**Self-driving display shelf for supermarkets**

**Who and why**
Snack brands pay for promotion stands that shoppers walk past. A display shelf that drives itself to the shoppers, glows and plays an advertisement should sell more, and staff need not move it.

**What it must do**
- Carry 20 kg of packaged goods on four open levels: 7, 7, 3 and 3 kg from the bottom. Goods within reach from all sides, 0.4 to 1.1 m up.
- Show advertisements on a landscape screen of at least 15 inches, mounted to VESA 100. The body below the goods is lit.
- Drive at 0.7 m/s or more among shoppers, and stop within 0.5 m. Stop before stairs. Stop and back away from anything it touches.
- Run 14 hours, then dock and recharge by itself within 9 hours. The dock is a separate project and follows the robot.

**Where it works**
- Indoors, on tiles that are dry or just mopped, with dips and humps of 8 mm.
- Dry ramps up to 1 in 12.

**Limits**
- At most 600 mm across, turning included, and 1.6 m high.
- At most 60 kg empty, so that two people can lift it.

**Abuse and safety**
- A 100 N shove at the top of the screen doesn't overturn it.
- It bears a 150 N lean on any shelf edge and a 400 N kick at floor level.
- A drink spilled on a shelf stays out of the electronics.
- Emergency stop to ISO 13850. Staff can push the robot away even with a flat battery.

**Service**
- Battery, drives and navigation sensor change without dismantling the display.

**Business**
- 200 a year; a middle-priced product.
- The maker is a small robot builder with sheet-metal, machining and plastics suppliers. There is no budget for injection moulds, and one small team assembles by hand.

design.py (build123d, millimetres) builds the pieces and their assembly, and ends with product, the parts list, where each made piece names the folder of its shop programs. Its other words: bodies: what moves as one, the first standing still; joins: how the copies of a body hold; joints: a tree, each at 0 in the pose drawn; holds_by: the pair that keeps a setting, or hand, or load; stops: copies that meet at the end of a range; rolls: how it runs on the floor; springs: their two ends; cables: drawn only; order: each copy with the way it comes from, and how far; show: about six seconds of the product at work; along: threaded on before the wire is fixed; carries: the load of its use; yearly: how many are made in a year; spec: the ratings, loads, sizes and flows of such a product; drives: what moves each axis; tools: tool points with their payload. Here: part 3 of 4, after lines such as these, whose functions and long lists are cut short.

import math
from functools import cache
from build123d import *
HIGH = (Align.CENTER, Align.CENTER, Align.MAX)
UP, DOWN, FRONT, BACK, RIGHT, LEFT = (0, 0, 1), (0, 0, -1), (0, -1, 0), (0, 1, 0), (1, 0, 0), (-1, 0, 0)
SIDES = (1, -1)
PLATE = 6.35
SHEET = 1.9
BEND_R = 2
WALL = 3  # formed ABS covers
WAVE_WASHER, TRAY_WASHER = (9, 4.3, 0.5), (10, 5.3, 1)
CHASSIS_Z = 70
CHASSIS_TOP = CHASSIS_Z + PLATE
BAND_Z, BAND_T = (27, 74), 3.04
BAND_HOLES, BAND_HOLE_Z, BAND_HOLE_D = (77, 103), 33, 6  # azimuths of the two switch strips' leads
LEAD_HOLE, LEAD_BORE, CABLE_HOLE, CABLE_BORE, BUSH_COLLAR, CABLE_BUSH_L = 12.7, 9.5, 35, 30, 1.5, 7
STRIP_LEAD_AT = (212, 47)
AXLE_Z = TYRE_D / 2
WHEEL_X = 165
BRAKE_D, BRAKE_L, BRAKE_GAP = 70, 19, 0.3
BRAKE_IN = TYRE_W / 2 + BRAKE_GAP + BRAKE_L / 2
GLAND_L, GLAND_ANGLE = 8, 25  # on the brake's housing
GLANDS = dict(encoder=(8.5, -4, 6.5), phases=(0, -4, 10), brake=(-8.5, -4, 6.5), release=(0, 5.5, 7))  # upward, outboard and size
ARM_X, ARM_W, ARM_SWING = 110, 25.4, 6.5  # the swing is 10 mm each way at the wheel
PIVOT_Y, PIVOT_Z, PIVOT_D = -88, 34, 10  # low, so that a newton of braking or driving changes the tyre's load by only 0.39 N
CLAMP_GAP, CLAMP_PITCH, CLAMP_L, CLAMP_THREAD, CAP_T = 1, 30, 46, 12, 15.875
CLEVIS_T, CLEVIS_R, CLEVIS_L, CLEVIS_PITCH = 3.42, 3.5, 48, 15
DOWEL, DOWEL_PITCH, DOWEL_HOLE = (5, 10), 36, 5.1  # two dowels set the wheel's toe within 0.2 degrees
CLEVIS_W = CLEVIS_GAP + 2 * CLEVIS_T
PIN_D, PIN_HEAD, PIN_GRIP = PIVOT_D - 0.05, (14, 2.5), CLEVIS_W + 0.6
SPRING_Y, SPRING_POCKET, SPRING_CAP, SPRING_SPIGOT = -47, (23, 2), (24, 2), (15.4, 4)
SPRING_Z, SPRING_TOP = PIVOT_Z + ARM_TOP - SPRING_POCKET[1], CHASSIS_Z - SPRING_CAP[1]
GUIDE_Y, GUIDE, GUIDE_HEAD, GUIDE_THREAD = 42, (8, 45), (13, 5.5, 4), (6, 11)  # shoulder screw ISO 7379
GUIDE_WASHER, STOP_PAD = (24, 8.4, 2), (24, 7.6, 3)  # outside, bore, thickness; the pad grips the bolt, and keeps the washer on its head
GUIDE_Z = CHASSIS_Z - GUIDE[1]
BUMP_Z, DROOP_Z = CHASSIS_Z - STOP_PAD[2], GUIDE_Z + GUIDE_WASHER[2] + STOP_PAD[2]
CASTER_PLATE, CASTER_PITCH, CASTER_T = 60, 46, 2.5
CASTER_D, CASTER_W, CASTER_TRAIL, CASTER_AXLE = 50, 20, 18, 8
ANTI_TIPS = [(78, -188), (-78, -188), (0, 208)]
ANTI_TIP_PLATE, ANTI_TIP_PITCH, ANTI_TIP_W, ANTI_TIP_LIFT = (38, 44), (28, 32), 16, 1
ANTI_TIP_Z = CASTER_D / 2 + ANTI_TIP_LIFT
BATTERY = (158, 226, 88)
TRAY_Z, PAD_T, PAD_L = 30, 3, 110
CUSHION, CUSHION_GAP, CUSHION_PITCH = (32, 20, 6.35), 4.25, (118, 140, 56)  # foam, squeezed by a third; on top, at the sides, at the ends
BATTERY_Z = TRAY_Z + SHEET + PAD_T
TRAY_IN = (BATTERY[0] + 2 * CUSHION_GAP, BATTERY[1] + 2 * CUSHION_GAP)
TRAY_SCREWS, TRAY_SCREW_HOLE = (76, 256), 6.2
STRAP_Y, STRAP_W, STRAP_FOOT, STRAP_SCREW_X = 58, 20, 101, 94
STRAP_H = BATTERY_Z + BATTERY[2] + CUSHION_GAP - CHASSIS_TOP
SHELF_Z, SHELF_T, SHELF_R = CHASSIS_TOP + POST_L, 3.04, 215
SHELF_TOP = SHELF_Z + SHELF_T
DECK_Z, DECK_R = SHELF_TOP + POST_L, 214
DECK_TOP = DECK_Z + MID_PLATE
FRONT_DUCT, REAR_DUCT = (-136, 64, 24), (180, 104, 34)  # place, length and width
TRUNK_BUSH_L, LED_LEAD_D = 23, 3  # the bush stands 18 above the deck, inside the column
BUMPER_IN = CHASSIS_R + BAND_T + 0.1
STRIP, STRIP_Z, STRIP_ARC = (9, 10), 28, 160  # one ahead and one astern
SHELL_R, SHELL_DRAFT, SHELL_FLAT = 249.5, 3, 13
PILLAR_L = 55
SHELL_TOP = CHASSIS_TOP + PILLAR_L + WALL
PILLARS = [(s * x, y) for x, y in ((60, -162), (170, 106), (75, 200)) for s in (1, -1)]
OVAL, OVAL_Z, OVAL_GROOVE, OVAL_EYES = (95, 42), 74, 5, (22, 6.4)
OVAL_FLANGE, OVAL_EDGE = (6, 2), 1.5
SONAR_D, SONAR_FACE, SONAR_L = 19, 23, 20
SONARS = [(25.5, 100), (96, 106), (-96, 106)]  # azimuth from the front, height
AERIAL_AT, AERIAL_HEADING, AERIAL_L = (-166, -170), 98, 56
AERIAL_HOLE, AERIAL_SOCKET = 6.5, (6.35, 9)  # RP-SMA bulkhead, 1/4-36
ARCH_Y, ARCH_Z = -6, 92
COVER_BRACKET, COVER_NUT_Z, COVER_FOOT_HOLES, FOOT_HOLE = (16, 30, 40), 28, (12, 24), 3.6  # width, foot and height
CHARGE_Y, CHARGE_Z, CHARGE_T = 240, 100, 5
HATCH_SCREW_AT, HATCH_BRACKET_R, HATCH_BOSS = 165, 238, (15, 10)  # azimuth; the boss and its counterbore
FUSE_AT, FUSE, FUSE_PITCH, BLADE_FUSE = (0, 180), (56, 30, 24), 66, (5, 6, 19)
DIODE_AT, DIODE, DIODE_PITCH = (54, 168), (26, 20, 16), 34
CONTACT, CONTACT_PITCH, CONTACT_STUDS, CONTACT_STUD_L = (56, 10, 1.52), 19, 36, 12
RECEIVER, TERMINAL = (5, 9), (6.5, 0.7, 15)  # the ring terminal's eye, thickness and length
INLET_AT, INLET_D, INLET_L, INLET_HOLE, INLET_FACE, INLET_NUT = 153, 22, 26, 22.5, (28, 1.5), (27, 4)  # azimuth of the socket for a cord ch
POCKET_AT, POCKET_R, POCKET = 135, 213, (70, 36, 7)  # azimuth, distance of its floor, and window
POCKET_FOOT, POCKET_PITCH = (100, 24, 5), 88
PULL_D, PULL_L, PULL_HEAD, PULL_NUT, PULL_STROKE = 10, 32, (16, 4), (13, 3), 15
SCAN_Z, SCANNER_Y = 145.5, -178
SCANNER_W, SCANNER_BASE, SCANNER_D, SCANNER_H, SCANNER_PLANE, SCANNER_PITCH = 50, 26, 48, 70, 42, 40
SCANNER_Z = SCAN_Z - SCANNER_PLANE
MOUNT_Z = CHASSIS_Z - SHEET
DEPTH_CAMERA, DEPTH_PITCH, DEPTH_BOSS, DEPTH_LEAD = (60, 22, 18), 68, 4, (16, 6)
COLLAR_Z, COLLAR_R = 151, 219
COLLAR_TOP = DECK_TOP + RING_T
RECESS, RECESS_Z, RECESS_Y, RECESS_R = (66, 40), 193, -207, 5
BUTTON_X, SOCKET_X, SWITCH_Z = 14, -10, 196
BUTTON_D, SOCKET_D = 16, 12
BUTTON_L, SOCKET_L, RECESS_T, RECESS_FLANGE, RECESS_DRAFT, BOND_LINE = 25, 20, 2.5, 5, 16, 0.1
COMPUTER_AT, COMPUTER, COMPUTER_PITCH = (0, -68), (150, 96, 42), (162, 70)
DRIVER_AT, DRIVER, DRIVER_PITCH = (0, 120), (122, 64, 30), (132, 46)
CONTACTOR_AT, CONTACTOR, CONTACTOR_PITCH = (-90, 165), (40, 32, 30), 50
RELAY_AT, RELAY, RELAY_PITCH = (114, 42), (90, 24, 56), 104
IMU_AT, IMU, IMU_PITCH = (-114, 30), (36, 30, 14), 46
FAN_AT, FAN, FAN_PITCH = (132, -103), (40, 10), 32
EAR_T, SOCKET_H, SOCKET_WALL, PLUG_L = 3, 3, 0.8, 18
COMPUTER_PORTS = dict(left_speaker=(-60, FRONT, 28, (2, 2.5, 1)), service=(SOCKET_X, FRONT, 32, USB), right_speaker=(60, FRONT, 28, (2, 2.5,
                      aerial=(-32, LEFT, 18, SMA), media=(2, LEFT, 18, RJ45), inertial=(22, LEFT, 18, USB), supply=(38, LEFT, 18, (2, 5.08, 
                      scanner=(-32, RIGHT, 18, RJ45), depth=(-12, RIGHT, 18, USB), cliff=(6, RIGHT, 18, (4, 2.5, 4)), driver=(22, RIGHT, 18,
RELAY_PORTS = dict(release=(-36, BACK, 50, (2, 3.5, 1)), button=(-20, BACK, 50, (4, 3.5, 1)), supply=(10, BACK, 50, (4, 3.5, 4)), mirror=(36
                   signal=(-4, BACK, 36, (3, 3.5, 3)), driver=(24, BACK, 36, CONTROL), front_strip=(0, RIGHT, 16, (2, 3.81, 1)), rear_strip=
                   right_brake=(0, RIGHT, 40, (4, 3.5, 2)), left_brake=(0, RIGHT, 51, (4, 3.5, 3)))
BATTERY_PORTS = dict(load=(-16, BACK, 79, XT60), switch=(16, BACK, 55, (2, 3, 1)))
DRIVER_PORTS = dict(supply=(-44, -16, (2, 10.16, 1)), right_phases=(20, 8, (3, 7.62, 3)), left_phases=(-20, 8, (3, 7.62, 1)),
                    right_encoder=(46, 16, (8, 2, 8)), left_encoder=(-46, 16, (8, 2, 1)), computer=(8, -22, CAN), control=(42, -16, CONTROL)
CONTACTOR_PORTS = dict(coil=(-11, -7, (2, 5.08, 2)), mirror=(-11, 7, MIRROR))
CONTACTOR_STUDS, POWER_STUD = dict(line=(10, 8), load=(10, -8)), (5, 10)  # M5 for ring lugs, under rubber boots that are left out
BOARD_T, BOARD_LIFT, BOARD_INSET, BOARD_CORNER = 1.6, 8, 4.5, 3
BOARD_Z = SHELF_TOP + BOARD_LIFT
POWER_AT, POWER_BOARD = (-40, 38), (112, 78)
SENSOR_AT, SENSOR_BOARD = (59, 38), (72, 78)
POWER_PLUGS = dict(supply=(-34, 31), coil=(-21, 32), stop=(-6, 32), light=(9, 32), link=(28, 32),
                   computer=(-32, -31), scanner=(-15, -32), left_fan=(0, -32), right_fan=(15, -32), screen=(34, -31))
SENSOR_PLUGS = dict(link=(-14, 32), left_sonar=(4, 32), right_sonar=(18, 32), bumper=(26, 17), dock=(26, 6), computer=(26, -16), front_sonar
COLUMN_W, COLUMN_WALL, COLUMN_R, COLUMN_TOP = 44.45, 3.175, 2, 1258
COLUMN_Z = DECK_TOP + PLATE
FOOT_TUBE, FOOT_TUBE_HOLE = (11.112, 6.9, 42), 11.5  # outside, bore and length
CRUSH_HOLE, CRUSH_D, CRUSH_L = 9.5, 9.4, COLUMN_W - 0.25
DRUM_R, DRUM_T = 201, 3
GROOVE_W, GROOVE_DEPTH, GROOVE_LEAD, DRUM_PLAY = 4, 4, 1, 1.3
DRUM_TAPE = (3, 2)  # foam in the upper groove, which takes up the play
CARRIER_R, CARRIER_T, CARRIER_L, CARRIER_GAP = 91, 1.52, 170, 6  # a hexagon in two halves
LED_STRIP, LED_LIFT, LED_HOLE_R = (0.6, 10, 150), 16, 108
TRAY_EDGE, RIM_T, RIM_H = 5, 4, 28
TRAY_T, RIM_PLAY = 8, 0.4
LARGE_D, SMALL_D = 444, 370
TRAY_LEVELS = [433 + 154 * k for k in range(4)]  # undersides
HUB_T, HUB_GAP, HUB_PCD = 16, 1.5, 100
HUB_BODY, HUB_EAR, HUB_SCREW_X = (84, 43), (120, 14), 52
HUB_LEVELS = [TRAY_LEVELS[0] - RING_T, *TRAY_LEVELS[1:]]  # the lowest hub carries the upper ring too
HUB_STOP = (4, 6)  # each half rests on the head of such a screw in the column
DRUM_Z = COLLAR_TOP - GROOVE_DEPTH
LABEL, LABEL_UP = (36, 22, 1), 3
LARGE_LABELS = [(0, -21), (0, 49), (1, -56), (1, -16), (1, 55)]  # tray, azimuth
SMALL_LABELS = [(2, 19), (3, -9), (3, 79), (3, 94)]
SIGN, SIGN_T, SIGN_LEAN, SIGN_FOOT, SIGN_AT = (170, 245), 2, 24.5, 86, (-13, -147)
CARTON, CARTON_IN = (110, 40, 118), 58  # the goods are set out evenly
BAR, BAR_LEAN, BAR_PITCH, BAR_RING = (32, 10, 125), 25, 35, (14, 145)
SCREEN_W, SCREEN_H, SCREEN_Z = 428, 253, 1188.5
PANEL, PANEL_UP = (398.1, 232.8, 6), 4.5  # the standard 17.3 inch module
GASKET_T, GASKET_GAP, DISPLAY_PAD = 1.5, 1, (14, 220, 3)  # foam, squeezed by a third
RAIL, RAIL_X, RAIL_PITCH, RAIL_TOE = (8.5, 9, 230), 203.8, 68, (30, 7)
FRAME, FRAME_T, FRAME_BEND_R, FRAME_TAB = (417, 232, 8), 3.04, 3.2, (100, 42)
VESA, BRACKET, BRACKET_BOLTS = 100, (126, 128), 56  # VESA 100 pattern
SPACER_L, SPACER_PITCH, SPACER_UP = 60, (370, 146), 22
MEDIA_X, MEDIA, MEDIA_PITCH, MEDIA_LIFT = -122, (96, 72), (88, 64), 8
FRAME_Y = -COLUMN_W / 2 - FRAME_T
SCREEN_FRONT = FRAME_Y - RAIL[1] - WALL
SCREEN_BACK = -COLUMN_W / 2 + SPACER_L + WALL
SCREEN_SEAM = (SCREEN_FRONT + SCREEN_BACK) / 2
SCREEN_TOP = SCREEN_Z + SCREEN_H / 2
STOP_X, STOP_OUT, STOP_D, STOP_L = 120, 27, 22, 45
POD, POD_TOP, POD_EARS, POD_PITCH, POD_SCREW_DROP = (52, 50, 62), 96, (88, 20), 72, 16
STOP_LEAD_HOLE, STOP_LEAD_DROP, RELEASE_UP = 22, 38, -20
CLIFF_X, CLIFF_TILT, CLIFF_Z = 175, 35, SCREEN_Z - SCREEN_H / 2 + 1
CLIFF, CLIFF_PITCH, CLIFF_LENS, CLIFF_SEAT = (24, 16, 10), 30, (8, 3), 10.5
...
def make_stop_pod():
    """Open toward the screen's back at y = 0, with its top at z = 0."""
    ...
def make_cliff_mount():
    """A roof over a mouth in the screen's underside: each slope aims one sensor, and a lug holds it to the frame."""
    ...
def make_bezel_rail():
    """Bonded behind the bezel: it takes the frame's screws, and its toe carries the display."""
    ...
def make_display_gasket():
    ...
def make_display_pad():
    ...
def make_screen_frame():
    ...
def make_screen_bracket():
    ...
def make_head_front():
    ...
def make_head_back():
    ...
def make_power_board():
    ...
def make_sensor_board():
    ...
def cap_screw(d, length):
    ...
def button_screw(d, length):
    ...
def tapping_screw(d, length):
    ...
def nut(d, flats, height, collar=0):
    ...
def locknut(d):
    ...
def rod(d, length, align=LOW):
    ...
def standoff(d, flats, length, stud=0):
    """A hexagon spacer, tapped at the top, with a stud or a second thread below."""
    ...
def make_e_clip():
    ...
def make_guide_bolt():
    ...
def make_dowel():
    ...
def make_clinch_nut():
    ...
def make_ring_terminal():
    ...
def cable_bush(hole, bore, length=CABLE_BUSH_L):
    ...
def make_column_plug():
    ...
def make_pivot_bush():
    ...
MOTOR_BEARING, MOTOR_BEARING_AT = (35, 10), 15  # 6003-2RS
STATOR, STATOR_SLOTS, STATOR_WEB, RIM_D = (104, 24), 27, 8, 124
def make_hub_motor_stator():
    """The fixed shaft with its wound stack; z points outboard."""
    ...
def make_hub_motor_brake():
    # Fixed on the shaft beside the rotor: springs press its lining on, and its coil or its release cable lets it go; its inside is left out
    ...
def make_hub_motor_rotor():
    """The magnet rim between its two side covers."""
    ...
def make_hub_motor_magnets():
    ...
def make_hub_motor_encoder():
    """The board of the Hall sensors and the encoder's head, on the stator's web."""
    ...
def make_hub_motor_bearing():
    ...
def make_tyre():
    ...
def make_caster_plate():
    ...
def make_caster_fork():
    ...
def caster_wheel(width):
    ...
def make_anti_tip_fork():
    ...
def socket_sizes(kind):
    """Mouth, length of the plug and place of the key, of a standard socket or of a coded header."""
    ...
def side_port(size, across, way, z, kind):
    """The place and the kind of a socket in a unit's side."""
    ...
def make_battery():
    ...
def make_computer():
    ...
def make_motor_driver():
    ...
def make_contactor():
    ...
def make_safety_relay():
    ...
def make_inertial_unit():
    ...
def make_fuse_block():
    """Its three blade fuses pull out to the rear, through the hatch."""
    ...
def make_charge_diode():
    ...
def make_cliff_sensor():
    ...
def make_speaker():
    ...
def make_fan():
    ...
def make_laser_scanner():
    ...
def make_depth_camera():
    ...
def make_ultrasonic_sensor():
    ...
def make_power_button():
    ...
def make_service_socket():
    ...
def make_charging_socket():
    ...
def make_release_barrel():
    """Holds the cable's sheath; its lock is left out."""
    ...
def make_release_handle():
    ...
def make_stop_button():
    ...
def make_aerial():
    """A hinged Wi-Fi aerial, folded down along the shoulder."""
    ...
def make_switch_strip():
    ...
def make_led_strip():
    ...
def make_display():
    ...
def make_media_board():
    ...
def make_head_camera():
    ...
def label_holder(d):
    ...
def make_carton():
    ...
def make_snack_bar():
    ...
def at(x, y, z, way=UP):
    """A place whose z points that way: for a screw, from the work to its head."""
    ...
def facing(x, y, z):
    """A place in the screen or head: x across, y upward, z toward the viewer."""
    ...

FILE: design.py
def leaning_bars(level, turns):
    """Three bars lean on each carton."""
    lean = math.radians(BAR_LEAN)
    foot = CARTON_IN + CARTON[1] + BAR[2] * math.sin(lean) + math.cos(lean)
    return [Rot(0, 0, turn) * Pos(k * BAR_PITCH, -foot, FLOORS[level] + math.sin(lean)) * Rot(-BAR_LEAN, 0, 0) for turn in turns for k in (-1, 0, 1)]


def cartons(level, turns):
    return [Rot(0, 0, turn) * Pos(0, -CARTON_IN - CARTON[1] / 2, FLOORS[level]) for turn in turns]


FLOORS = [z + TRAY_T for z in TRAY_LEVELS]
RIMS = [z + TRAY_EDGE for z in TRAY_LEVELS]
QUARTERS = (0, 90, 180, 270)
WHEELS = [at(s * WHEEL_X, 0, AXLE_Z, (s, 0, 0)) for s in SIDES]
BRAKES = [wheel * Pos(0, 0, -BRAKE_IN) * Rot(0, 0, s * GLAND_ANGLE) for wheel, s in zip(WHEELS, SIDES)]
PIVOTS = grid(2 * ARM_X, 0, (0, PIVOT_Y))
CAP_Z = AXLE_Z + CLAMP_GAP / 2
HUBS = [Pos(0, 0, z) * Rot(0, 0, turn) for z in HUB_LEVELS for turn in (45, 225)]
HUB_SCREW_SEATS = [hub * at(HUB_SCREW_X, HUB_EAR[1], -HUB_T / 2, BACK) for hub in HUBS]
FOOT_TUBES = [at(0, 0, COLUMN_Z + z, way) * Pos(0, 0, COLUMN_WALL - COLUMN_W / 2) for way, z in FOOT_BOLTS]
SONAR_SEATS = [on_shell(*s) for s in SONARS]
INLET_NUT_SEAT = INLET_SEAT * at(0, 0, -WALL - INLET_NUT[0] ** 2 / (8 * shell_r(CHARGE_Z)), DOWN) * Rot(0, 0, 90)  # on the hollow wall
AERIAL_SEAT = on_shoulder(*AERIAL_AT)
OVAL_SEAT = on_shell(0, OVAL_Z, SHELL_FLAT) * Pos(0, 0, -WALL - 0.02)
DEPTH_SEAT = OVAL_SEAT * at(0, 0, -OVAL_FLANGE[1] - DEPTH_BOSS, DOWN)
COVER_BRACKETS = ([Rot(0, 0, azimuth) * Pos(0, -COLLAR_BRACKET_R, SHELF_TOP) for azimuth in COLLAR_SCREW_AT]
                  + [Rot(0, 0, s * HATCH_SCREW_AT) * Pos(0, -HATCH_BRACKET_R, CHASSIS_TOP) for s in SIDES])
CONTACT_Z = [CHARGE_Z + s * CONTACT_PITCH / 2 for s in SIDES]
CONTACT_FACE, CONTACT_NUT = CHARGE_Y + CONTACT[2], (3, 5.5, 2.4)
TERMINAL_Y = CHARGE_Y - CHARGE_T - CONTACT_NUT[2]
RELAY_SEAT = Pos(*RELAY_AT, SHELF_TOP) * Rot(0, 0, 90)
CLIFF_MOUNTS = [Pos(s * CLIFF_X, CLIFF_Y, CLIFF_Z) for s in SIDES]
CLIFF_SEATS = [mount * slope for mount in CLIFF_MOUNTS for slope in CLIFF_SLOPES]
FRAME_BACK = -COLUMN_W / 2
MEDIA_Y = FRAME_Y + MEDIA_LIFT
PANEL_Y = SCREEN_FRONT + WALL + GASKET_GAP
HEAD_INSIDE = SCREEN_SEAM - HEAD[2] / 2 + HEAD_WALL
CAMERA_Y = HEAD_INSIDE + CAMERA_LIFT
BRACKET_W = COLUMN_W + 0.4 + 2 * SHEET
STOP_Y, STOP_Z, RELEASE_Z = SCREEN_BACK + STOP_OUT, SCREEN_Z + POD_TOP, SCREEN_Z + RELEASE_UP
BAR_PLACES = ([Rot(0, 0, 360 * k / BAR_RING[0]) * Pos(0, BAR[2] / 2 - BAR_RING[1], FLOORS[0] + BAR[1] / 2) * Rot(90, 0, 0) for k in range(BAR_RING[0])]
              + leaning_bars(1, QUARTERS) + leaning_bars(2, QUARTERS) + leaning_bars(3, QUARTERS[1:]))


def copies(piece, places):
    return [place * piece for place in places]


def spots(points, z, way=UP):
    return [at(x, y, z, way) for x, y in points]


def screen_spots(points, y, way=BACK):
    return [at(x, y, SCREEN_Z + up, way) for x, up in points]


def on_washers(seats):
    return [seat * Pos(0, 0, WAVE_WASHER[2]) for seat in seats]


def on_ears(seat, pitch):
    return [seat * Pos(x, y, EAR_T) for x, y in grid(pitch, 0)]


SHELL_SEATS, RING_SEATS = spots(PILLARS, SHELL_TOP), spots(RING_SCREWS, COLLAR_TOP)
COLLAR_SEATS = [on_round(azimuth, COLLAR_R, SHELF_TOP + COVER_NUT_Z) for azimuth in COLLAR_SCREW_AT]
BACK_SEATS, POD_SEATS = screen_spots(SPACERS[:4], SCREEN_BACK), screen_spots(SPACERS[4:], SCREEN_BACK + WALL)
CUSHION_Z = TRAY_Z + SHEET + BEND_R + CUSHION[1] / 2
CUSHION_PLACES = [*spots(grid(CUSHION_PITCH[0], 2 * STRAP_Y), CHASSIS_TOP + STRAP_H, DOWN),
                  *(at(x, y, CUSHION_Z, (-x, 0, 0)) for x, y in grid(TRAY_IN[0], CUSHION_PITCH[1])),
                  *(at(x, y, CUSHION_Z, (0, -y, 0)) for x, y in grid(CUSHION_PITCH[2], TRAY_IN[1]))]

if __name__ == "__main__":
    carton = make_carton()
    assembly = Compound(children=[
        Pos(0, 0, CHASSIS_Z) * make_chassis_plate(),  # Chassis plate-1
        Location() * make_bumper_band(),  # Bumper band-1
        Pos(0, 0, BAND_Z[0]) * make_bumper_rib(),  # Bumper rib-1
        *copies(make_switch_strip(), [Pos(0, 0, STRIP_Z) * Rot(0, 0, turn) for turn in (0, 180)]),  # Switch strip
        Location() * make_bumper(),  # Bumper-1
        *copies(make_caster_plate(), spots(CASTERS, CHASSIS_Z)),  # Caster plate
        *copies(make_caster_fork(), spots(CASTERS, CHASSIS_Z)),  # Caster fork

        *copies(caster_wheel(CASTER_W), [at(x, y + CASTER_TRAIL, CASTER_D / 2, RIGHT) for x, y in CASTERS]),  # Caster wheel
        *copies(make_anti_tip_fork(), spots(ANTI_TIPS, CHASSIS_Z)),  # Anti-tip fork
        *copies(caster_wheel(ANTI_TIP_W), spots(ANTI_TIPS, ANTI_TIP_Z, RIGHT)),  # Anti-tip wheel
        *copies(cap_screw(5, 8), spots(CASTER_SCREWS, CHASSIS_Z - CASTER_T, DOWN)),  # Caster screw, thread lock
        *copies(make_dowel(), spots(DOWELS, CHASSIS_TOP - DOWEL[1])),  # Clevis dowel
        *copies(make_clevis(), spots(PIVOTS, CHASSIS_Z, DOWN)),  # Clevis
        *copies(button_screw(6, 10), spots(CLEVIS_SCREWS, CHASSIS_Z - CLEVIS_T, DOWN)),  # Clevis screw, thread lock
        *copies(make_swing_arm(), spots(PIVOTS, PIVOT_Z)),  # Swing arm
        *copies(make_pivot_bush(), [at(s * ARM_X + e * ARM_W / 2, PIVOT_Y, PIVOT_Z, (e, 0, 0)) for s in SIDES for e in SIDES]),  # Pivot bush
        *copies(make_pivot_pin(), [at(s * (ARM_X + CLEVIS_W / 2), PIVOT_Y, PIVOT_Z, (-s, 0, 0)) for s in SIDES]),  # Pivot pin
        *copies(make_e_clip(), [at(s * (ARM_X + CLEVIS_W / 2 - PIN_GRIP - 0.05), PIVOT_Y, PIVOT_Z, (-s, 0, 0)) * Rot(0, 0, -s * 90) for s in SIDES]),  # Pivot clip
        *copies(make_hub_motor_stator(), WHEELS),  # Hub motor stator
        *copies(make_hub_motor_brake(), BRAKES),  # Hub motor brake
        *copies(make_hub_motor_rotor(), WHEELS),  # Hub motor rotor
        *copies(make_hub_motor_magnets(), WHEELS),  # Hub motor magnets
        *copies(make_hub_motor_encoder(), [w * Pos(0, 0, STATOR_WEB / 2) for w in WHEELS]),  # Hub motor encoder
        *copies(make_hub_motor_bearing(), [w * Pos(0, 0, s * MOTOR_BEARING_AT) for w in WHEELS for s in SIDES]),  # Hub motor bearing
        *copies(make_tyre(), WHEELS),  # Tyre
        *copies(make_axle_cap(), spots(grid(2 * ARM_X, 0), CAP_Z, DOWN)),  # Axle cap
        *copies(cap_screw(6, 25), [at(s * ARM_X, e * CLAMP_PITCH / 2, CAP_Z + CAP_T) for s in SIDES for e in SIDES]),  # Axle screw, thread lock
        *copies(make_spring(), spots(SPRINGS, SPRING_Z)),  # Spring
        *copies(make_spring_cap(), spots(SPRINGS, SPRING_TOP)),  # Spring cap
        *copies(cap_screw(5, 12), spots(SPRINGS, SPRING_TOP - SPRING_SPIGOT[1], DOWN)),  # Spring cap screw, thread lock
        *copies(make_guide_bolt(), spots(GUIDES, GUIDE_Z, DOWN)),  # Guide bolt, thread lock
        *copies(ring(*GUIDE_WASHER), spots(GUIDES, GUIDE_Z)),  # Guide washer
        *copies(make_stop_pad(), spots(GUIDES, BUMP_Z) + spots(GUIDES, DROOP_Z - STOP_PAD[2])),  # Stop pad
        Pos(0, 0, TRAY_Z) * make_battery_tray(),  # Battery tray-1
        *copies(cap_screw(5, 8), spots(grid(*TRAY_SCREWS), CHASSIS_Z - SHEET, DOWN)),  # Battery screw, thread lock
        *copies(make_battery_pad(), spots(STRAPS, TRAY_Z + SHEET)),  # Battery pad
        *copies(make_battery_cushion(), CUSHION_PLACES),  # Battery cushion
        Pos(0, 0, BATTERY_Z) * make_battery(),  # Battery-1
        *copies(make_battery_strap(), spots(STRAPS, CHASSIS_TOP)),  # Battery strap
        *copies(cap_screw(4, 8), spots(STRAP_SCREWS, CHASSIS_TOP + SHEET) + spots(MOUNT_HOLES, MOUNT_Z, DOWN)),  # Bracket screw, thread lock
        Pos(*FUSE_AT, CHASSIS_TOP) * make_fuse_block(),  # Fuse block-1
        *copies(button_screw(4, 8), spots(FUSE_SCREWS, CHASSIS_TOP + EAR_T)),  # Fuse block screw
        Pos(*DIODE_AT, CHASSIS_TOP) * Rot(0, 0, 90) * make_charge_diode(),  # Charge diode-1
        *copies(cap_screw(3, 8), spots(DIODE_SCREWS, CHASSIS_TOP + EAR_T)),  # Diode screw
        *copies(make_cover_bracket(), COVER_BRACKETS),  # Cover bracket
        *copies(make_clinch_nut(), [bracket * at(0, SHEET, COVER_NUT_Z, BACK) for bracket in COVER_BRACKETS]),  # Cover nut
        *copies(cap_screw(3, 6), spots(COLLAR_FEET, SHELF_TOP + SHEET) + spots(HATCH_FEET, CHASSIS_TOP + SHEET)),  # Cover bracket screw
        Location() * make_charging_cover(),  # Charging cover-1
        *copies(button_screw(4, 10), on_washers(HATCH_SEATS)),  # Hatch screw
        *copies(make_charging_plate(), [at(0, CHARGE_Y, z, BACK) for z in CONTACT_Z]),  # Charging plate
        *copies(rod(3, CONTACT_STUD_L), [at(x, CONTACT_FACE, z, FRONT) for x, z in CONTACT_HOLES]),  # Contact stud
        *copies(nut(*CONTACT_NUT), [at(x, CHARGE_Y - CHARGE_T, z, FRONT) for x, z in CONTACT_HOLES]),  # Contact nut
        *copies(make_ring_terminal(), [at(-CONTACT_STUDS / 2, TERMINAL_Y, z, FRONT) * Rot(0, 0, 180) for z in CONTACT_Z]),  # Ring terminal
        *copies(nut(*CONTACT_NUT), [at(-CONTACT_STUDS / 2, TERMINAL_Y - TERMINAL[1], z, FRONT) for z in CONTACT_Z]),  # Terminal nut
        at(0, CHARGE_Y, CHARGE_Z, FRONT) * rod(*RECEIVER),  # Dock receiver-1
        INLET_SEAT * make_charging_socket(),  # Charging socket-1
        INLET_NUT_SEAT * nut(INLET_D, *INLET_NUT),  # Charging socket nut-1
        *copies(make_release_pocket(), [Rot(0, 0, s * POCKET_AT - 180) for s in SIDES]),  # Release pocket
        *copies(button_screw(4, 10), spots(POCKET_SCREWS, CHASSIS_TOP + POCKET_FOOT[2])),  # Pocket screw, thread lock
        *copies(make_release_barrel(), PULL_SEATS),  # Release barrel
        *copies(make_release_handle(), PULL_SEATS),  # Release handle
        *copies(nut(PULL_D, *PULL_NUT), [seat * at(0, 0, -WALL, DOWN) for seat in PULL_SEATS]),  # Release barrel nut
        Pos(0, SCANNER_Y, MOUNT_Z) * make_scanner_bracket(),  # Scanner bracket-1
        Pos(0, SCANNER_Y, SCANNER_Z) * make_laser_scanner(),  # Laser scanner-1
        *copies(cap_screw(3, 6), spots(grid(SCANNER_PITCH, SCANNER_PITCH, (0, SCANNER_Y)), SCANNER_Z - SHEET, DOWN)),  # Scanner screw
        at(*STRIP_LEAD_AT, CHASSIS_TOP) * cable_bush(LEAD_HOLE, LEAD_BORE),  # Cable bush-1
        at(*LED_HOLE, DECK_TOP) * cable_bush(LEAD_HOLE, LED_LEAD_D),  # Sealing grommet-1
        at(0, 0, DECK_Z, DOWN) * cable_bush(CABLE_HOLE, CABLE_BORE, TRUNK_BUSH_L),  # Trunk bush-1
        *copies(make_post(), spots(POSTS, CHASSIS_TOP) + spots(POSTS, SHELF_TOP)),  # Post
        *copies(cap_screw(8, 20), spots(POSTS, CHASSIS_Z, DOWN) + spots(POSTS, DECK_TOP)),  # Post screw, thread lock
        *copies(rod(8, 30, HIGH), spots(POSTS, SHELF_Z + SHELF_T / 2 + 15)),  # Post stud
        *copies(standoff(4, 7, PILLAR_L, 6), spots(PILLARS, CHASSIS_TOP)),  # Shell pillar
        Location() * make_lower_shell(),  # Lower shell-1
        *copies(make_wheel_arch(), spots(ARCHES, ARCH_Z)),  # Wheel arch
        *copies(make_post_seal(), spots(POSTS, SHELL_TOP)),  # Post seal
        Pos(0, SCANNER_Y, SHELL_TOP) * make_scanner_seal(),  # Scanner seal-1
        *copies(ring(*WAVE_WASHER), SHELL_SEATS + COLLAR_SEATS + HATCH_SEATS + RING_SEATS + BACK_SEATS + POD_SEATS),  # Cover washer
        *copies(button_screw(4, 10), on_washers(SHELL_SEATS)),  # Shell screw
        OVAL_SEAT * make_oval_insert(),  # Oval insert-1
        DEPTH_SEAT * make_depth_camera(),  # Depth camera-1
        *copies(tapping_screw(2.9, 9.5), on_ears(DEPTH_SEAT, DEPTH_PITCH)),  # Depth camera screw
        *copies(make_ultrasonic_sensor(), [seat * Pos(0, 0, 0.1) for seat in SONAR_SEATS]),  # Ultrasonic sensor
        AERIAL_SEAT * make_aerial(),  # Aerial-1
        AERIAL_SEAT * at(0, 0, -WALL, DOWN) * nut(AERIAL_SOCKET[0], 8, 2),  # Aerial nut-1
        Pos(0, 0, SHELF_Z) * make_electronics_plate(),  # Electronics plate-1
        Location() * make_front_collar(),  # Front collar-1
        Location() * make_rear_collar(),  # Rear collar-1
        *copies(button_screw(4, 10), on_washers(COLLAR_SEATS)),  # Collar screw
        Location() * make_switch_bezel(),  # Switch bezel-1
        at(BUTTON_X, RECESS_Y, SWITCH_Z, FRONT) * make_power_button(),  # Power button-1
        at(BUTTON_X, RECESS_Y + RECESS_T, SWITCH_Z, BACK) * nut(BUTTON_D, 19, 3),  # Power button nut-1
        at(SOCKET_X, RECESS_Y, SWITCH_Z, FRONT) * make_service_socket(),  # Service socket-1
        at(SOCKET_X, RECESS_Y + RECESS_T, SWITCH_Z, BACK) * nut(SOCKET_D, 14, 3),  # Service socket nut-1
        Pos(0, FRONT_DUCT[0], SHELL_TOP - WALL) * make_cable_duct(),  # Cable duct-1
        Pos(0, REAR_DUCT[0], SHELL_TOP - WALL) * make_rear_cable_duct(),  # Rear cable duct-1
        Pos(*COMPUTER_AT, SHELF_TOP) * make_computer(),  # Computer-1
        Pos(*DRIVER_AT, SHELF_TOP) * make_motor_driver(),  # Motor driver-1
        Pos(*CONTACTOR_AT, SHELF_TOP) * make_contactor(),  # Contactor-1
        RELAY_SEAT * make_safety_relay(),  # Safety relay-1
        Pos(*IMU_AT, SHELF_TOP) * Rot(0, 0, 90) * make_inertial_unit(),  # Inertial unit-1
        *copies(make_speaker(), spots(SPEAKERS, SHELF_TOP)),  # Speaker
        *copies(cap_screw(3, 6), spots(UNIT_SCREWS, SHELF_TOP + EAR_T)),  # Unit screw
        *copies(make_fan(), spots(FANS, SHELF_TOP)),  # Fan
        *copies(cap_screw(3, 14), spots(FAN_SCREWS, SHELF_TOP + FAN[1])),  # Fan screw
        *copies(standoff(3, 5, BOARD_LIFT, 4), spots(BOARD_SCREWS, SHELF_TOP)),  # Board standoff
        Pos(*POWER_AT, BOARD_Z) * make_power_board(),  # Power board-1
        Pos(*SENSOR_AT, BOARD_Z) * make_sensor_board(),  # Sensor board-1
        *copies(cap_screw(3, 6), spots(BOARD_SCREWS, BOARD_Z + BOARD_T)),  # Board screw
        Pos(0, 0, DECK_Z) * make_deck(),  # Deck-1
        *copies(make_drain_tube(), spots(DRAINS, COLLAR_Z)),  # Drain tube
        Pos(0, 0, DECK_TOP) * make_foot_flange(),  # Foot flange-1
        Location(Plane((-COLUMN_W / 2, 0, COLUMN_Z), FRONT, LEFT)) * make_side_cheek(),  # Side cheek-1
        facing(0, COLUMN_W / 2 + PLATE, COLUMN_Z) * make_rear_cheek(),  # Rear cheek-1
        *copies(cap_screw(8, 25), spots(FLANGE_BOLTS, DECK_Z, DOWN)),  # Flange bolt
        *copies(locknut(8), spots(FLANGE_BOLTS, COLUMN_Z)),  # Flange nut
        Pos(0, 0, COLUMN_Z) * make_column(),  # Column-1
        *copies(make_crush_sleeve(), [at(CRUSH_L / 2, 0, z, LEFT) for z in BRACKET_BOLT_Z]),  # Crush sleeve
        *copies(make_foot_tube(), FOOT_TUBES),  # Foot tube
        Pos(0, 0, COLUMN_TOP) * make_column_plug(),  # Column plug-1
        *copies(cap_screw(6, 60), [tube * Pos(0, 0, FOOT_TUBE[2]) for tube in FOOT_TUBES] + [at(BRACKET_W / 2, 0, z, RIGHT) for z in BRACKET_BOLT_Z]),  # Cross bolt
        *copies(locknut(6), [tube * at(0, 0, -COLUMN_WALL - PLATE, DOWN) for tube in FOOT_TUBES] + [at(-BRACKET_W / 2, 0, z, LEFT) for z in BRACKET_BOLT_Z]),  # Cross nut
        *copies(make_led_carrier(), [Pos(0, 0, DECK_TOP) * Rot(0, 0, turn) for turn in (0, 180)]),  # LED carrier
        *copies(button_screw(4, 8), spots(CARRIER_SCREWS, DECK_TOP + CARRIER_T)),  # Carrier screw
        *copies(make_led_strip(), [Rot(0, 0, a) * Pos(CARRIER_R, 0, DECK_TOP + LED_LIFT) for a in LED_ANGLES]),  # LED strip
        Pos(0, 0, DECK_TOP) * make_lower_drum_ring(),  # Lower drum ring-1
        *copies(button_screw(4, 12), on_washers(RING_SEATS)),  # Ring screw
        Pos(0, 0, DRUM_Z) * Rot(0, 0, 90) * make_drum(),  # Drum-1
        at(0, 0, TRAY_LEVELS[0], DOWN) * make_upper_drum_ring(),  # Upper drum ring-1
        at(0, 0, HUB_LEVELS[0] + GROOVE_DEPTH, DOWN) * ring(2 * DRUM_R, 2 * (DRUM_R - DRUM_TAPE[0]), DRUM_TAPE[1]),  # Drum tape-1
        *copies(cap_screw(*HUB_STOP), [at(s * COLUMN_W / 2, 0, z, (s, 0, 0)) for z in HUB_STOP_Z for s in SIDES]),  # Hub stop screw
        *copies(make_hub_half(), HUBS),  # Hub half
        *copies(cap_screw(6, 25), HUB_SCREW_SEATS),  # Hub screw
        *copies(make_large_tray_floor(), [Pos(0, 0, z) for z in TRAY_LEVELS[:2]]),  # Large tray floor
        *copies(make_large_tray_rim(), [Pos(0, 0, z) * Rot(0, 0, 90) for z in RIMS[:2]]),  # Large tray rim
        *copies(make_small_tray_floor(), [Pos(0, 0, z) for z in TRAY_LEVELS[2:]]),  # Small tray floor
        *copies(make_small_tray_rim(), [Pos(0, 0, z) * Rot(0, 0, 90) for z in RIMS[2:]]),  # Small tray rim
        *copies(make_tray_seal(), [Pos(0, 0, z) for z in FLOORS]),  # Tray seal
        *copies(ring(*TRAY_WASHER), [p for z in FLOORS for p in spots(HUB_SCREWS, z)]),  # Tray washer
        *copies(button_screw(5, 25), [p for z in FLOORS for p in spots(HUB_SCREWS, z + TRAY_WASHER[2])]),  # Tray screw
        *copies(label_holder(LARGE_D), [Pos(0, 0, RIMS[k] + LABEL_UP) * Rot(0, 0, a) for k, a in LARGE_LABELS]),  # Large label holder
        *copies(label_holder(SMALL_D), [Pos(0, 0, RIMS[k] + LABEL_UP) * Rot(0, 0, a) for k, a in SMALL_LABELS]),  # Small label holder
        Pos(0, FRAME_BACK, SCREEN_Z) * make_screen_bracket(),  # Screen bracket-1
        facing(0, FRAME_BACK, SCREEN_Z) * make_screen_frame(),  # Screen frame-1
        *copies(rod(4, 12), screen_spots(FRAME_STUDS, FRAME_Y)),  # Frame stud
        *copies(locknut(4), screen_spots(grid(VESA, VESA), FRAME_BACK + SHEET) + screen_spots(CLIFF_STUDS, FRAME_BACK + CLIFF_LUG[1])),  # Frame nut
        *copies(make_cliff_mount(), CLIFF_MOUNTS),  # Cliff mount
        *copies(make_cliff_sensor(), CLIFF_SEATS),  # Cliff sensor
        *copies(tapping_screw(2.9, 9.5), [ear for seat in CLIFF_SEATS for ear in on_ears(seat, CLIFF_PITCH)]),  # Cliff screw
        *copies(ring(4.2, 3, MEDIA_LIFT), screen_spots(MEDIA_HOLES, FRAME_Y)),  # Media standoff
        at(MEDIA_X, MEDIA_Y, SCREEN_Z, BACK) * make_media_board(),  # Media board-1
        *copies(cap_screw(3, 6), screen_spots(MEDIA_HOLES, MEDIA_Y + BOARD_T)),  # Media screw
        facing(0, SCREEN_SEAM, SCREEN_Z) * make_screen_bezel(),  # Screen bezel-1
        *copies(make_bezel_rail(), [facing(s * RAIL_X, FRAME_Y - RAIL[1] / 2, SCREEN_Z) * Rot(0, 90 - s * 90, 0) for s in SIDES]),  # Bezel rail
        facing(0, SCREEN_FRONT + WALL + GASKET_T, SCREEN_Z) * make_display_gasket(),  # Display gasket-1
        facing(0, PANEL_Y, SCREEN_Z + PANEL_UP) * make_display(),  # Display-1
        *copies(make_display_pad(), [facing(s * (PANEL[0] / 2 - DISPLAY_PAD[0] / 2 - 1), FRAME_Y, SCREEN_Z + PANEL_UP) for s in SIDES]),  # Display pad
        *copies(cap_screw(3, 10), screen_spots([(s * RAIL_X, y) for s in SIDES for y in RAIL_HOLES], FRAME_BACK)),  # Rail screw
        *copies(standoff(4, 7, SPACER_L), screen_spots(SPACERS, FRAME_BACK)),  # Screen spacer
        facing(0, SCREEN_SEAM, SCREEN_Z) * make_screen_back(),  # Screen back-1
        *copies(button_screw(4, 10), on_washers(BACK_SEATS)),  # Back screw
        Pos(STOP_X, SCREEN_BACK, STOP_Z) * make_stop_pod(),  # Stop pod-1
        *copies(button_screw(4, 12), on_washers(POD_SEATS)),  # Pod screw
        at(STOP_X, STOP_Y, STOP_Z) * make_stop_button(),  # Emergency stop button-1
        at(STOP_X, STOP_Y, STOP_Z - WALL, DOWN) * nut(STOP_D, 27, 5),  # Stop button nut-1
        at(STOP_X, SCREEN_BACK, RELEASE_Z, BACK) * make_power_button(),  # Release button-1
        at(STOP_X, SCREEN_BACK - WALL, RELEASE_Z, FRONT) * nut(BUTTON_D, 19, 3),  # Release button nut-1
        facing(0, SCREEN_SEAM, SCREEN_TOP) * make_head_front(),  # Head front-1
        facing(0, SCREEN_SEAM, SCREEN_TOP) * make_head_back(),  # Head back-1
        facing(LENS_AT[0], CAMERA_Y, SCREEN_TOP + LENS_AT[1]) * make_head_camera(),  # Head camera-1
        *copies(tapping_screw(2.2, 6.5), [at(x, CAMERA_Y + BOARD_T, SCREEN_TOP + up, BACK) for x, up in grid(CAMERA_PITCH, 0, LENS_AT, 90)]),  # Head camera screw
        *copies(rod(MIC_D, MIC_T), [at(s * MIC_AT[0], HEAD_INSIDE, SCREEN_TOP + MIC_AT[1], BACK) for s in SIDES]),  # Microphone
        *copies(tapping_screw(2.9, 9.5), [at(s * HEAD_SCREW_AT[0], SCREEN_SEAM + HEAD_SEAT, SCREEN_TOP + HEAD_SCREW_AT[1], BACK) for s in SIDES]),  # Head screw
        *copies(tapping_screw(2.9, 9.5), spots(grid(NECK_PITCH, 0, (0, SCREEN_SEAM)), SCREEN_TOP - NECK[1] - FRAME_T, DOWN)),  # Neck screw
        Pos(*SIGN_AT, FLOORS[3]) * make_sign_holder(),  # Sign holder-1
        *copies(carton, cartons(1, QUARTERS)),  # Green carton
        *copies(carton, cartons(2, QUARTERS)),  # Yellow carton
        *copies(carton, cartons(3, QUARTERS[1:])),  # Pink carton
        *copies(make_snack_bar(), BAR_PLACES),  # Snack bar
    ])


# ---------------------------------------------------------------- harness

BEND = 3.3  # a lead's radius, in diameters


def lead(d, *corners, finish="black rubber", start="frame", bend=BEND):
    """A cable along straight runs with round bends; its first bend moves with the body that it starts on."""
    points = [Vector(c) for c in corners]
    ways = [(b - a).normalized() for a, b in zip(points, points[1:])]
    through = [[start, list(points[0]), list(ways[0])]]
    for k, (corner, a, b) in enumerate(zip(points[1:], ways, ways[1:])):
        run, body = bend * d * tan(a.get_angle(b) / 2), "frame" if k else start
        through += [[body, list(corner - a * run), list(a)], [body, list(corner + b * run), list(b)]]
    return {"d": d, "finish": finish, "through": through + [["frame", list(points[-1]), list(ways[-1])]]}


def spot(place, x=0, y=0, z=0):
    return tuple((place * Pos(x, y, z)).position)


def plug(middle, plugs, name):
    return middle[0] + plugs[name][0], middle[1] + plugs[name][1], BOARD_Z + BOARD_T


def power(name):
    return plug(POWER_AT, POWER_PLUGS, name)


def sensor(name):
    return plug(SENSOR_AT, SENSOR_PLUGS, name)

def over(z, *points):
    """Up from the first point, along at height z, and down to the last."""
    return [points[0], *((*p[:2], z) for p in points), points[-1]]


def plugged(seat, size, port, d):
    """The straight run out of a socket in a unit's side: the length of its plug, and room for a bend."""
    place, kind = side_port(size, *port)
    return [spot(seat * place, z=z) for z in (0, socket_sizes(kind)[2] + BEND * d)]


def pack(name, d):
    return plugged(Pos(0, 0, BATTERY_Z), BATTERY, BATTERY_PORTS[name], d)


def computer(name, d):
    return plugged(Pos(*COMPUTER_AT, SHELF_TOP), COMPUTER, COMPUTER_PORTS[name], d)


def relay(name, d):
    return plugged(RELAY_SEAT, RELAY, RELAY_PORTS[name], d)


def driver(name, pole=0):
    x, y, (_, pitch, _) = DRIVER_PORTS[name]
    return DRIVER_AT[0] + x + pole * pitch / 2, DRIVER_AT[1] + y, SHELF_TOP + DRIVER[2]


def contactor(name):
    return tuple(Vector(*CONTACTOR_AT, SHELF_TOP + CONTACTOR[2]) + CONTACTOR_PORTS[name][:2])


def stud(name):
    """Where a ring lug leaves one of the contactor's studs."""
    x, y = CONTACTOR_STUDS[name]
    return CONTACTOR_AT[0] + x + POWER_STUD[0] / 2, CONTACTOR_AT[1] + y, STUD_Z


def media(across):
    return MEDIA_X + across, MEDIA_PLUG_Y, SCREEN_Z + MEDIA[1] / 2


def from_computer(name, d, z, *points):
    """Out of the computer's end, up to height z, along over the points, and down or up to the last."""
    port, corner = computer(name, d)
    return [port, *over(z, corner, *points)]


def from_relay(name, d, *points):
    """Out of the safety relay, along at its socket's height over the points, and down or up to the last."""
    port, corner = relay(name, d)
    return [port, corner, *((*p[:2], port[2]) for p in points), points[-1]]


def to_relay(name, d, lane, z):
    """Up the rear duct from height z, round the post, and into the safety relay's rear end."""
    port, corner = relay(name, d)
    return [(*lane, z), *((*p, port[2]) for p in (lane, (56, lane[1]), (port[0], 152))), port]


def gland(side, brake, name, run):
    y, z, _ = GLANDS[name]
    return [spot(brake, BRAKE_D / 2 + GLAND_L + x, side * y, z) for x in (0, run)]


def motor_leads(side, hand, brake, seat):
    """Three leads, one above the other in a bow that takes up the arm's travel, go up the rear duct; the release cable runs beside them to its handle."""
    def bow(name, run, z, lane_y):
        return [*gland(side, brake, name, run), *((side * x, y, z) for x, y in ((93, 92), (111, 146), (94, lane_y)))]

    arm = f"{hand} arm"
    return [lead(4, *bow("encoder", 5, 120, POWER_LANE), *over(220, (side * 32, POWER_LANE, 120), driver(f"{hand}_encoder")), start=arm),
            lead(6, *bow("phases", 9, 112.5, POWER_LANE), *over(227, (side * 20, POWER_LANE, 112.5), driver(f"{hand}_phases")), start=arm),
            lead(3.5, *bow("brake", 7, 104, BRAKE_LANE), *to_relay(f"{hand}_brake", 3.5, (side * 24, BRAKE_LANE), 104), start=arm, finish=YELLOW),
            lead(4, *gland(side, brake, "release", 13), *(spot(seat, z=-PULL_L - run) for run in (40, 0)), start=arm, bend=7)]


def past_wheel(side, z, lane_y):
    """From beside a wheel, inside the release pocket, toward the rear duct."""
    return [(side * x, y, z) for x, y in ((202, 84), (140, 100), (126, 150), (100, lane_y))]


def strip_lead(name, azimuth, dy, z, lane_x, *turns):
    """A switch strip's own sheathed two-core lead: through the band, up the bush beside its fellow, and to the safety relay."""
    riser = STRIP_LEAD_AT[0], STRIP_LEAD_AT[1] + dy
    low = [(*p, BAND_HOLE_Z) for p in (polar(BUMPER_IN, azimuth - 90), *turns, riser)]
    return lead(3.2, *low, (*riser, z), *past_wheel(1, z, STRIP_LANE), *to_relay(name, 3.2, (lane_x, STRIP_LANE), z))


def to_dock_plug(z, lane, pole):
    """Up the rear duct, round the driver, and down to its own poles of the sensor board's dock plug."""
    x, y, board = sensor("dock")
    return over(z, lane, (13, 180), (13, ALLEY_Y), (70, ALLEY_Y), (70, y), (x + pole, y, board))


def microphone_lead(side):
    """A screened twin lead."""
    x, z, low = side * MIC_AT[0], SCREEN_TOP + MIC_AT[1], SCREEN_TOP + 14
    return lead(2.4, *over(1299 - 2 * side, media(5 * side - 23), (7 * side, SCREEN_SEAM + 2, low)), (x, 10, low), (x, 10, z), (x, HEAD_INSIDE + MIC_T, z))


def sonar_start(k, run):
    return [tuple((SONAR_SEATS[k] * Pos(0, 0, -SONAR_L - z)).position) for z in (0, run)]


def cliff(k, end, run=0):
    """The lead at one end of a cliff sensor, or so far beyond it."""
    return spot(CLIFF_SEATS[k - 1], end * (CLIFF[0] / 2 + run), 0, CLIFF_LEAD_Z)


def charge_lead(z, across, finish):
    """From a plate's terminal to the diode, in a loop that lets the cover come off."""
    x, y = -CONTACT_STUDS / 2 - TERMINAL[2], TERMINAL_Y - TERMINAL[1]
    end = (DIODE_AT[0] + across, DIODE_AT[1] + DIODE[0] / 2, DIODE_LEAD_Z)
    return lead(3.5, (x, y, z), (x - 13, y, z), (x - 13, 208, z), (end[0], 208 + across, DIODE_LEAD_Z), end, finish=finish)


def led_link(start):
    """From one strip to the next, round the carrier's corner."""
    this, following, r = Rot(0, 0, start), Rot(0, 0, start + LED_ANGLES.step), LED_FACE + 1.2
    return lead(2, spot(this, LED_FACE, 3, LED_LEAD_Z), spot(this, r, 6, LED_LEAD_Z), spot(this, r, r * tan(30), LED_LEAD_Z),
                spot(following, r, -6, LED_LEAD_Z), spot(following, LED_FACE, -3, LED_LEAD_Z), finish=WHITE)


SCANNER_BACK, SCANNER_LEAD_Z, DEPTH_START = SCANNER_Y + SCANNER_W / 2, SCANNER_Z + 8, spot(DEPTH_SEAT, DEPTH_LEAD[0], -DEPTH_LEAD[1], DEPTH_CAMERA[2])
PACK_Z, FUSE_TOP, DIODE_LEAD_Z = BATTERY_Z + BATTERY_PORTS["switch"][2], CHASSIS_TOP + FUSE[2], CHASSIS_TOP + 12
POWER_LANE, BRAKE_LANE, STRIP_LANE, ALLEY_Y = 170, 178, 185, 158  # three rows in the rear duct, and the way between it and the driver
COLUMN_LANE, STOP_LANE, RELEASE_LANE = 8.3, (7.8, 10.3), (11.7, 6.9)  # the column's leads lie between its cross bolts
STUD_Z = SHELF_TOP + CONTACTOR[2] + SOCKET_H + 2.6
FAN_LEAD_Z, MEDIA_PLUG_Y, STOP_LEAD_Z = SHELF_TOP + 6, MEDIA_Y + 8, STOP_Z - STOP_LEAD_DROP
LED_LEAD_Z, LED_FACE = DECK_TOP + LED_LIFT + 5, CARRIER_R + LED_STRIP[0]
RED, YELLOW = "red plastic", "yellow plastic"


# ---------------------------------------------------------------- product

def made(folder, material, finish, **more):
    return {"folder": folder, "material": material, "finish": finish, **more}


def bought(name, finish, grams, material="ABS", **more):
    return {"bought": name, "finish": finish, "grams": grams, "material": material, **more}


def thread(male, d, pitch, z0, z1, x=0, y=0):
    return {"male": male, "d": d, "pitch": pitch, "from": [x, y, z0], "to": [x, y, z1]}


def panel_nut(d, pitch, height, grams):
    return bought(f"panel nut M{d} x {pitch}", "nickel", grams, "brass", threads=[thread(False, d, pitch, 0, height)])


def n(piece, first, last=None):
    """The copies from first to last; with one number, all up to it."""
    return [f"{piece}-{k}" for k in (range(first, last + 1) if last else range(1, first + 1))]


def put(names, way=UP, travel=60):
    return {"put": [names] if isinstance(names, str) else names, "from": list(way), "travel": travel}


def first(name):
    return {"put": [name]}


def group(name, *steps):
    return {"group": name, "steps": list(steps)}


def normal(place):
    return tuple(Plane(place).z_dir)


def motor(k):
    return [f"Hub motor stator-{k}", f"Hub motor rotor-{k}", f"Tyre-{k}", f"Hub motor magnets-{k}", *n("Hub motor bearing", 2 * k - 1, 2 * k)]


def suspension_steps(k, side):
    """Arm, motor and spring go up as one, and a pin and the guide bolt hold them; they are changed the same way."""
    return [group(f"drive {k}", first(f"Swing arm-{k}"), put(f"Pivot bush-{2 * k - 1}", RIGHT, 15), put(f"Pivot bush-{2 * k}", LEFT, 15),
                  put([*motor(k), f"Hub motor encoder-{k}", f"Hub motor brake-{k}"], UP, 40), put(f"Axle cap-{k}", UP, 20),
                  put(n("Axle screw, thread lock", 2 * k - 1, 2 * k), UP, 30), put(f"Spring-{k}", UP, 20)),
            put(f"@drive {k}", DOWN, 170), put(f"Pivot pin-{k}", (side, 0, 0), 50), put(f"Pivot clip-{k}", DOWN, 25),
            group(f"guide {k}", first(f"Guide bolt, thread lock-{k}"), put(f"Guide washer-{k}", UP, 60), put(f"Stop pad-{k + 2}", UP, 60)), put(f"@guide {k}", DOWN, 70)]


def bracket_steps(k):
    return [group(f"bracket {k}", first(f"Cover bracket-{k}"), put(f"Cover nut-{k}", [-v for v in normal(COVER_SEATS[k - 1])], 10)),
            put(f"@bracket {k}", UP, 20), put(n("Cover bracket screw", 2 * k - 1, 2 * k), UP, 50)]


def cover_screw_steps(k, screw):
    return [put(name, normal(COVER_SEATS[k - 1]), 20) for name in (f"Cover washer-{len(PILLARS) + k}", screw)]


def release_steps(k):
    out = normal(PULL_SEATS[k - 1])
    return [group(f"release {k}", first(f"Release pocket-{k}"), put([f"Release barrel-{k}", f"Release handle-{k}"], out, 70), put(f"Release barrel nut-{k}", [-v for v in out], 35)),
            put(f"@release {k}", UP, 60), put(n("Pocket screw, thread lock", 2 * k - 1, 2 * k), UP, 60)]


def cliff_steps(k):
    sensors = {i: normal(CLIFF_SEATS[i - 1]) for i in (2 * k - 1, 2 * k)}
    steps = [step for i, way in sensors.items() for step in ({"put": [f"Cliff sensor-{i}"], "path": [[(CLIFF_LENS[1] + 0.4) * v for v in way], [0, 0, 60]]},
                                                             put(n("Cliff screw", 2 * i - 1, 2 * i), way, 12))]
    return [group(f"cliff {k}", first(f"Cliff mount-{k}"), *steps), put(f"@cliff {k}", BACK, 20)]


def hub_steps(k):
    """Two halves stand on their stop screws and close round the column, and two screws draw them shut at 4 N m."""
    ways = {i: normal(HUB_SCREW_SEATS[i - 1]) for i in (2 * k - 1, 2 * k)}
    return [*(put(f"Hub stop screw-{i}", way, 15) for i, way in zip(ways, (RIGHT, LEFT))),
            *(put(f"Hub half-{i}", way, 40) for i, way in ways.items()), *(put(f"Hub screw-{i}", way, 30) for i, way in ways.items())]


def tray_steps(k):
    floor, rim = TRAY_FLOORS[k - 1], TRAY_RIMS[k - 1]
    return [group(f"tray {k}", first(floor), put(rim, UP, 10)), put(f"@tray {k}", UP, 900), put(f"Tray seal-{k}", UP, 900),
            put(n("Tray washer", 4 * k - 3, 4 * k), UP, 10), put(n("Tray screw", 4 * k - 3, 4 * k), UP, 30)]


TRAY_FLOORS = n("Large tray floor", 2) + n("Small tray floor", 2)
TRAY_RIMS = n("Large tray rim", 2) + n("Small tray rim", 2)
LABELS = list(zip(n("Large label holder", len(LARGE_LABELS)) + n("Small label holder", len(SMALL_LABELS)), LARGE_LABELS + SMALL_LABELS))
CARTONS = [(name, level, turn) for piece, level, turns in (("Green carton", 1, QUARTERS), ("Yellow carton", 2, QUARTERS), ("Pink carton", 3, QUARTERS[1:]))
           for name, turn in zip(n(piece, len(turns)), turns)]
LEANING = [(f"Snack bar-{BAR_RING[0] + 3 * i + k}", *carton) for i, carton in enumerate(CARTONS) for k in (1, 2, 3)]
COVER_SEATS = COLLAR_SEATS + HATCH_SEATS
DRIVES = [(1, 1, "right"), (2, -1, "left")]
SMA_PITCH = 25.4 / 36
GOODS_KG = (7, 7, 3, 3)
STEEL, FREE_STEEL, ZINC, BLACK, WHITE = "mild steel S235", "free-cutting steel 11SMnPb30", "zinc steel", "black paint", "white plastic"
HUB_MOTOR = ("6.5 inch brushless servo hub motor 24 V 150 W, 6 N m rated, 12 N m peak, direct drive, with Hall sensors, 4096 count encoder, "
             "and spring-applied brake 4 N m 24 V 5 W with cable hand release and monitoring switch")
CASTER = "swivel plate caster 50 mm, polyurethane, ball bearings, 50 kg"
FIXED_CASTER = "fixed plate caster 50 mm, nylon, 50 kg"
PULL = "turn-to-lock pull control with T-handle, M10 x 1, 15 mm stroke, with 4 mm Bowden cable"


def outward(azimuth):
    return (*polar(1, azimuth - 90), 0)


def over_rim(names, azimuth):
    return {"put": names, "path": [[0, 0, TRAY_EDGE + RIM_H - TRAY_T + 1.5], [LARGE_D / 2 * v for v in outward(azimuth)]]}


product = {
    "name": "Self-driving retail shelf display robot",
    "yearly": 200,
    "pieces": {
        "Chassis plate": made("chassis_plate", STEEL, BLACK),
        "Bumper band": made("bumper_band", STEEL, BLACK),
        "Bumper rib": made("bumper_rib", STEEL, BLACK),
        "Bumper": made("bumper", "rubber EPDM", "black rubber"),
        "Clevis": made("clevis", "structural steel S355", ZINC),
        "Swing arm": made("swing_arm", STEEL, ZINC),
        "Axle cap": made("axle_cap", STEEL, ZINC),
        "Pivot pin": made("pivot_pin", "stainless steel 303", "stainless steel"),
        "Spring": made("spring", "spring steel", "blackened steel"),
        "Spring cap": made("spring_cap", FREE_STEEL, ZINC),
        "Stop pad": made("stop_pad", "rubber NR", "black rubber"),
        "Battery tray": made("battery_tray", STEEL, ZINC),
        "Battery strap": made("battery_strap", STEEL, ZINC),
        "Battery pad": made("battery_pad", "rubber EPDM", "black rubber"),
        "Battery cushion": made("battery_cushion", "foam", "black rubber"),
        "Cover bracket": made("cover_bracket", STEEL, ZINC),
        "Charging cover": made("charging_cover", "PA12", WHITE),
        "Charging plate": made("charging_plate", "brass C260", "nickel"),
        "Scanner bracket": made("scanner_bracket", STEEL, ZINC),
        "Post": made("post", FREE_STEEL, "blackened steel"),
        "Lower shell": made("lower_shell", "ABS", WHITE),
        "Wheel arch": made("wheel_arch", "ABS", "black plastic"),
        "Oval insert": made("oval_insert", "PA12", WHITE),
        "Electronics plate": made("electronics_plate", STEEL, ZINC),
        "Front collar": made("front_collar", "ABS", WHITE),
        "Rear collar": made("rear_collar", "ABS", WHITE),
        "Switch bezel": made("switch_bezel", "resin", WHITE),
        "Cable duct": made("cable_duct", "PA12", "black plastic"),
        "Rear cable duct": made("rear_cable_duct", "PA12", "black plastic"),
        "Release pocket": made("release_pocket", "PA12", WHITE),
        "Post seal": made("post_seal", "rubber EPDM", WHITE),
        "Scanner seal": made("scanner_seal", "rubber EPDM", WHITE),
        "Tray seal": made("tray_seal", "silicone", WHITE),
        "Drain tube": made("drain_tube", "aluminium 6063-T6", "aluminium"),
        "Power board": made("power_board", "FR4", "green"),
        "Sensor board": made("sensor_board", "FR4", "green"),
        "Deck": made("deck", STEEL, "white paint"),
        "Foot flange": made("foot_flange", STEEL, "white paint"),
        "Side cheek": made("side_cheek", STEEL, "white paint"),
        "Rear cheek": made("rear_cheek", STEEL, "white paint"),
        "Foot tube": made("foot_tube", STEEL, ZINC),
        "Column": made("column", "aluminium 6063-T6", BLACK),
        "Crush sleeve": made("crush_sleeve", FREE_STEEL, ZINC),
        "LED carrier": made("led_carrier", "aluminium 5052-H32", "aluminium"),
        "Lower drum ring": made("lower_drum_ring", "ABS", "black plastic"),
        "Drum": made("drum", "acrylic", "#d4e2ff plastic"),
        "Upper drum ring": made("upper_drum_ring", "ABS", WHITE),
        "Hub half": made("hub_half", "aluminium 6061-T6", BLACK),
        "Large tray floor": made("large_tray_floor", "acrylic", "#dcdce4 plastic"),
        "Large tray rim": made("large_tray_rim", "acrylic", "#232226 plastic", inside="#c4c2cc plastic"),  # both rims are two-layer sheet
        "Small tray floor": made("small_tray_floor", "acrylic", "#dcdce4 plastic"),
        "Small tray rim": made("small_tray_rim", "acrylic", "#232226 plastic", inside="#c4c2cc plastic"),
        "Sign holder": made("sign_holder", "acrylic", WHITE),  # a clear stand with a white card in it
        "Screen bracket": made("screen_bracket", STEEL, ZINC),
        "Screen frame": made("screen_frame", "aluminium 5052-H32", "aluminium"),
        "Screen bezel": made("screen_bezel", "ABS", WHITE),
        "Bezel rail": made("bezel_rail", "ABS", WHITE),
        "Display gasket": made("display_gasket", "foam", "black rubber"),
        "Display pad": made("display_pad", "foam", "black rubber"),
        "Screen back": made("screen_back", "ABS", WHITE),
        "Stop pod": made("stop_pod", "PA12", "yellow paint"),  # the yellow ground of ISO 13850
        "Cliff mount": made("cliff_mount", "PA12", "black plastic"),
        "Head front": made("head_front", "PA12", WHITE),
        "Head back": made("head_back", "PA12", WHITE),

        "Hub motor stator": bought(HUB_MOTOR, "steel", 1400, "steel"),
        "Hub motor brake": bought(HUB_MOTOR, "dark grey paint", 450, "steel"),
        "Hub motor rotor": bought(HUB_MOTOR, "dark grey paint", 880, "aluminium"),
        "Hub motor magnets": bought(HUB_MOTOR, "nickel", 165, "steel"),
        "Hub motor encoder": bought(HUB_MOTOR, "green plastic", 8, "FR4"),
        "Hub motor bearing": bought(HUB_MOTOR, "steel", 39, "steel"),
        "Tyre": bought(HUB_MOTOR, "black rubber", 470, "rubber"),
        "Caster plate": bought(CASTER, ZINC, 110, "steel"),
        "Caster fork": bought(CASTER, ZINC, 110, "steel"),
        "Caster wheel": bought(CASTER, "dark grey plastic", 55, "polyurethane"),
        "Anti-tip fork": bought(FIXED_CASTER, ZINC, 75, "steel"),
        "Anti-tip wheel": bought(FIXED_CASTER, "black plastic", 33, "PA6"),
        "Release barrel": bought(PULL, ZINC, 17, "steel", threads=[thread(True, PULL_D, 1, 0, -PULL_L)]),
        "Release handle": bought(PULL, RED, 10),
        "Release barrel nut": panel_nut(PULL_D, 1, PULL_NUT[1], 1.7),
        "Pivot bush": bought("flanged sintered bronze bush 10 x 12 x 10", "bronze", 4, "sintered bronze"),
        "Guide bolt, thread lock": bought("shoulder screw ISO 7379 8 x 45, M6", "blackened steel", 25, "steel", threads=[thread(True, GUIDE_THREAD[0], 1, -GUIDE[1], -GUIDE[1] - GUIDE_THREAD[1])]),
        "Guide washer": bought("large washer ISO 7093 8.4 x 24 x 2", ZINC, 6, "steel"),
        "Battery": bought("lithium-ion battery 25.2 V 48 Ah with common-port BMS protection that wakes on charge, thermistor, switch input and XT60 socket", "#2a5caa plastic", 6800),
        "Fuse block": bought("three-way blade fuse block with plus and minus bus and splash cover, 32 V, with fuses of 30 A, 10 A and 7.5 A", "black plastic", 55),
        "Charge diode": bought("two-input ideal diode module 40 V 15 A, potted", "black plastic", 20),
        "Charging socket": bought("three-pole XLR charging socket 50 V 10 A, plus, minus and pilot, for a 22 mm panel hole", "black plastic", 18, threads=[thread(True, INLET_D, 1.5, 0, -INLET_L)]),
        "Charging socket nut": panel_nut(INLET_D, 1.5, INLET_NUT[1], 8),
        "Contactor": bought("contactor 36 V 50 A with M5 studs and mirror contact, coil 18 to 32 V 2 W", "black plastic", 110),
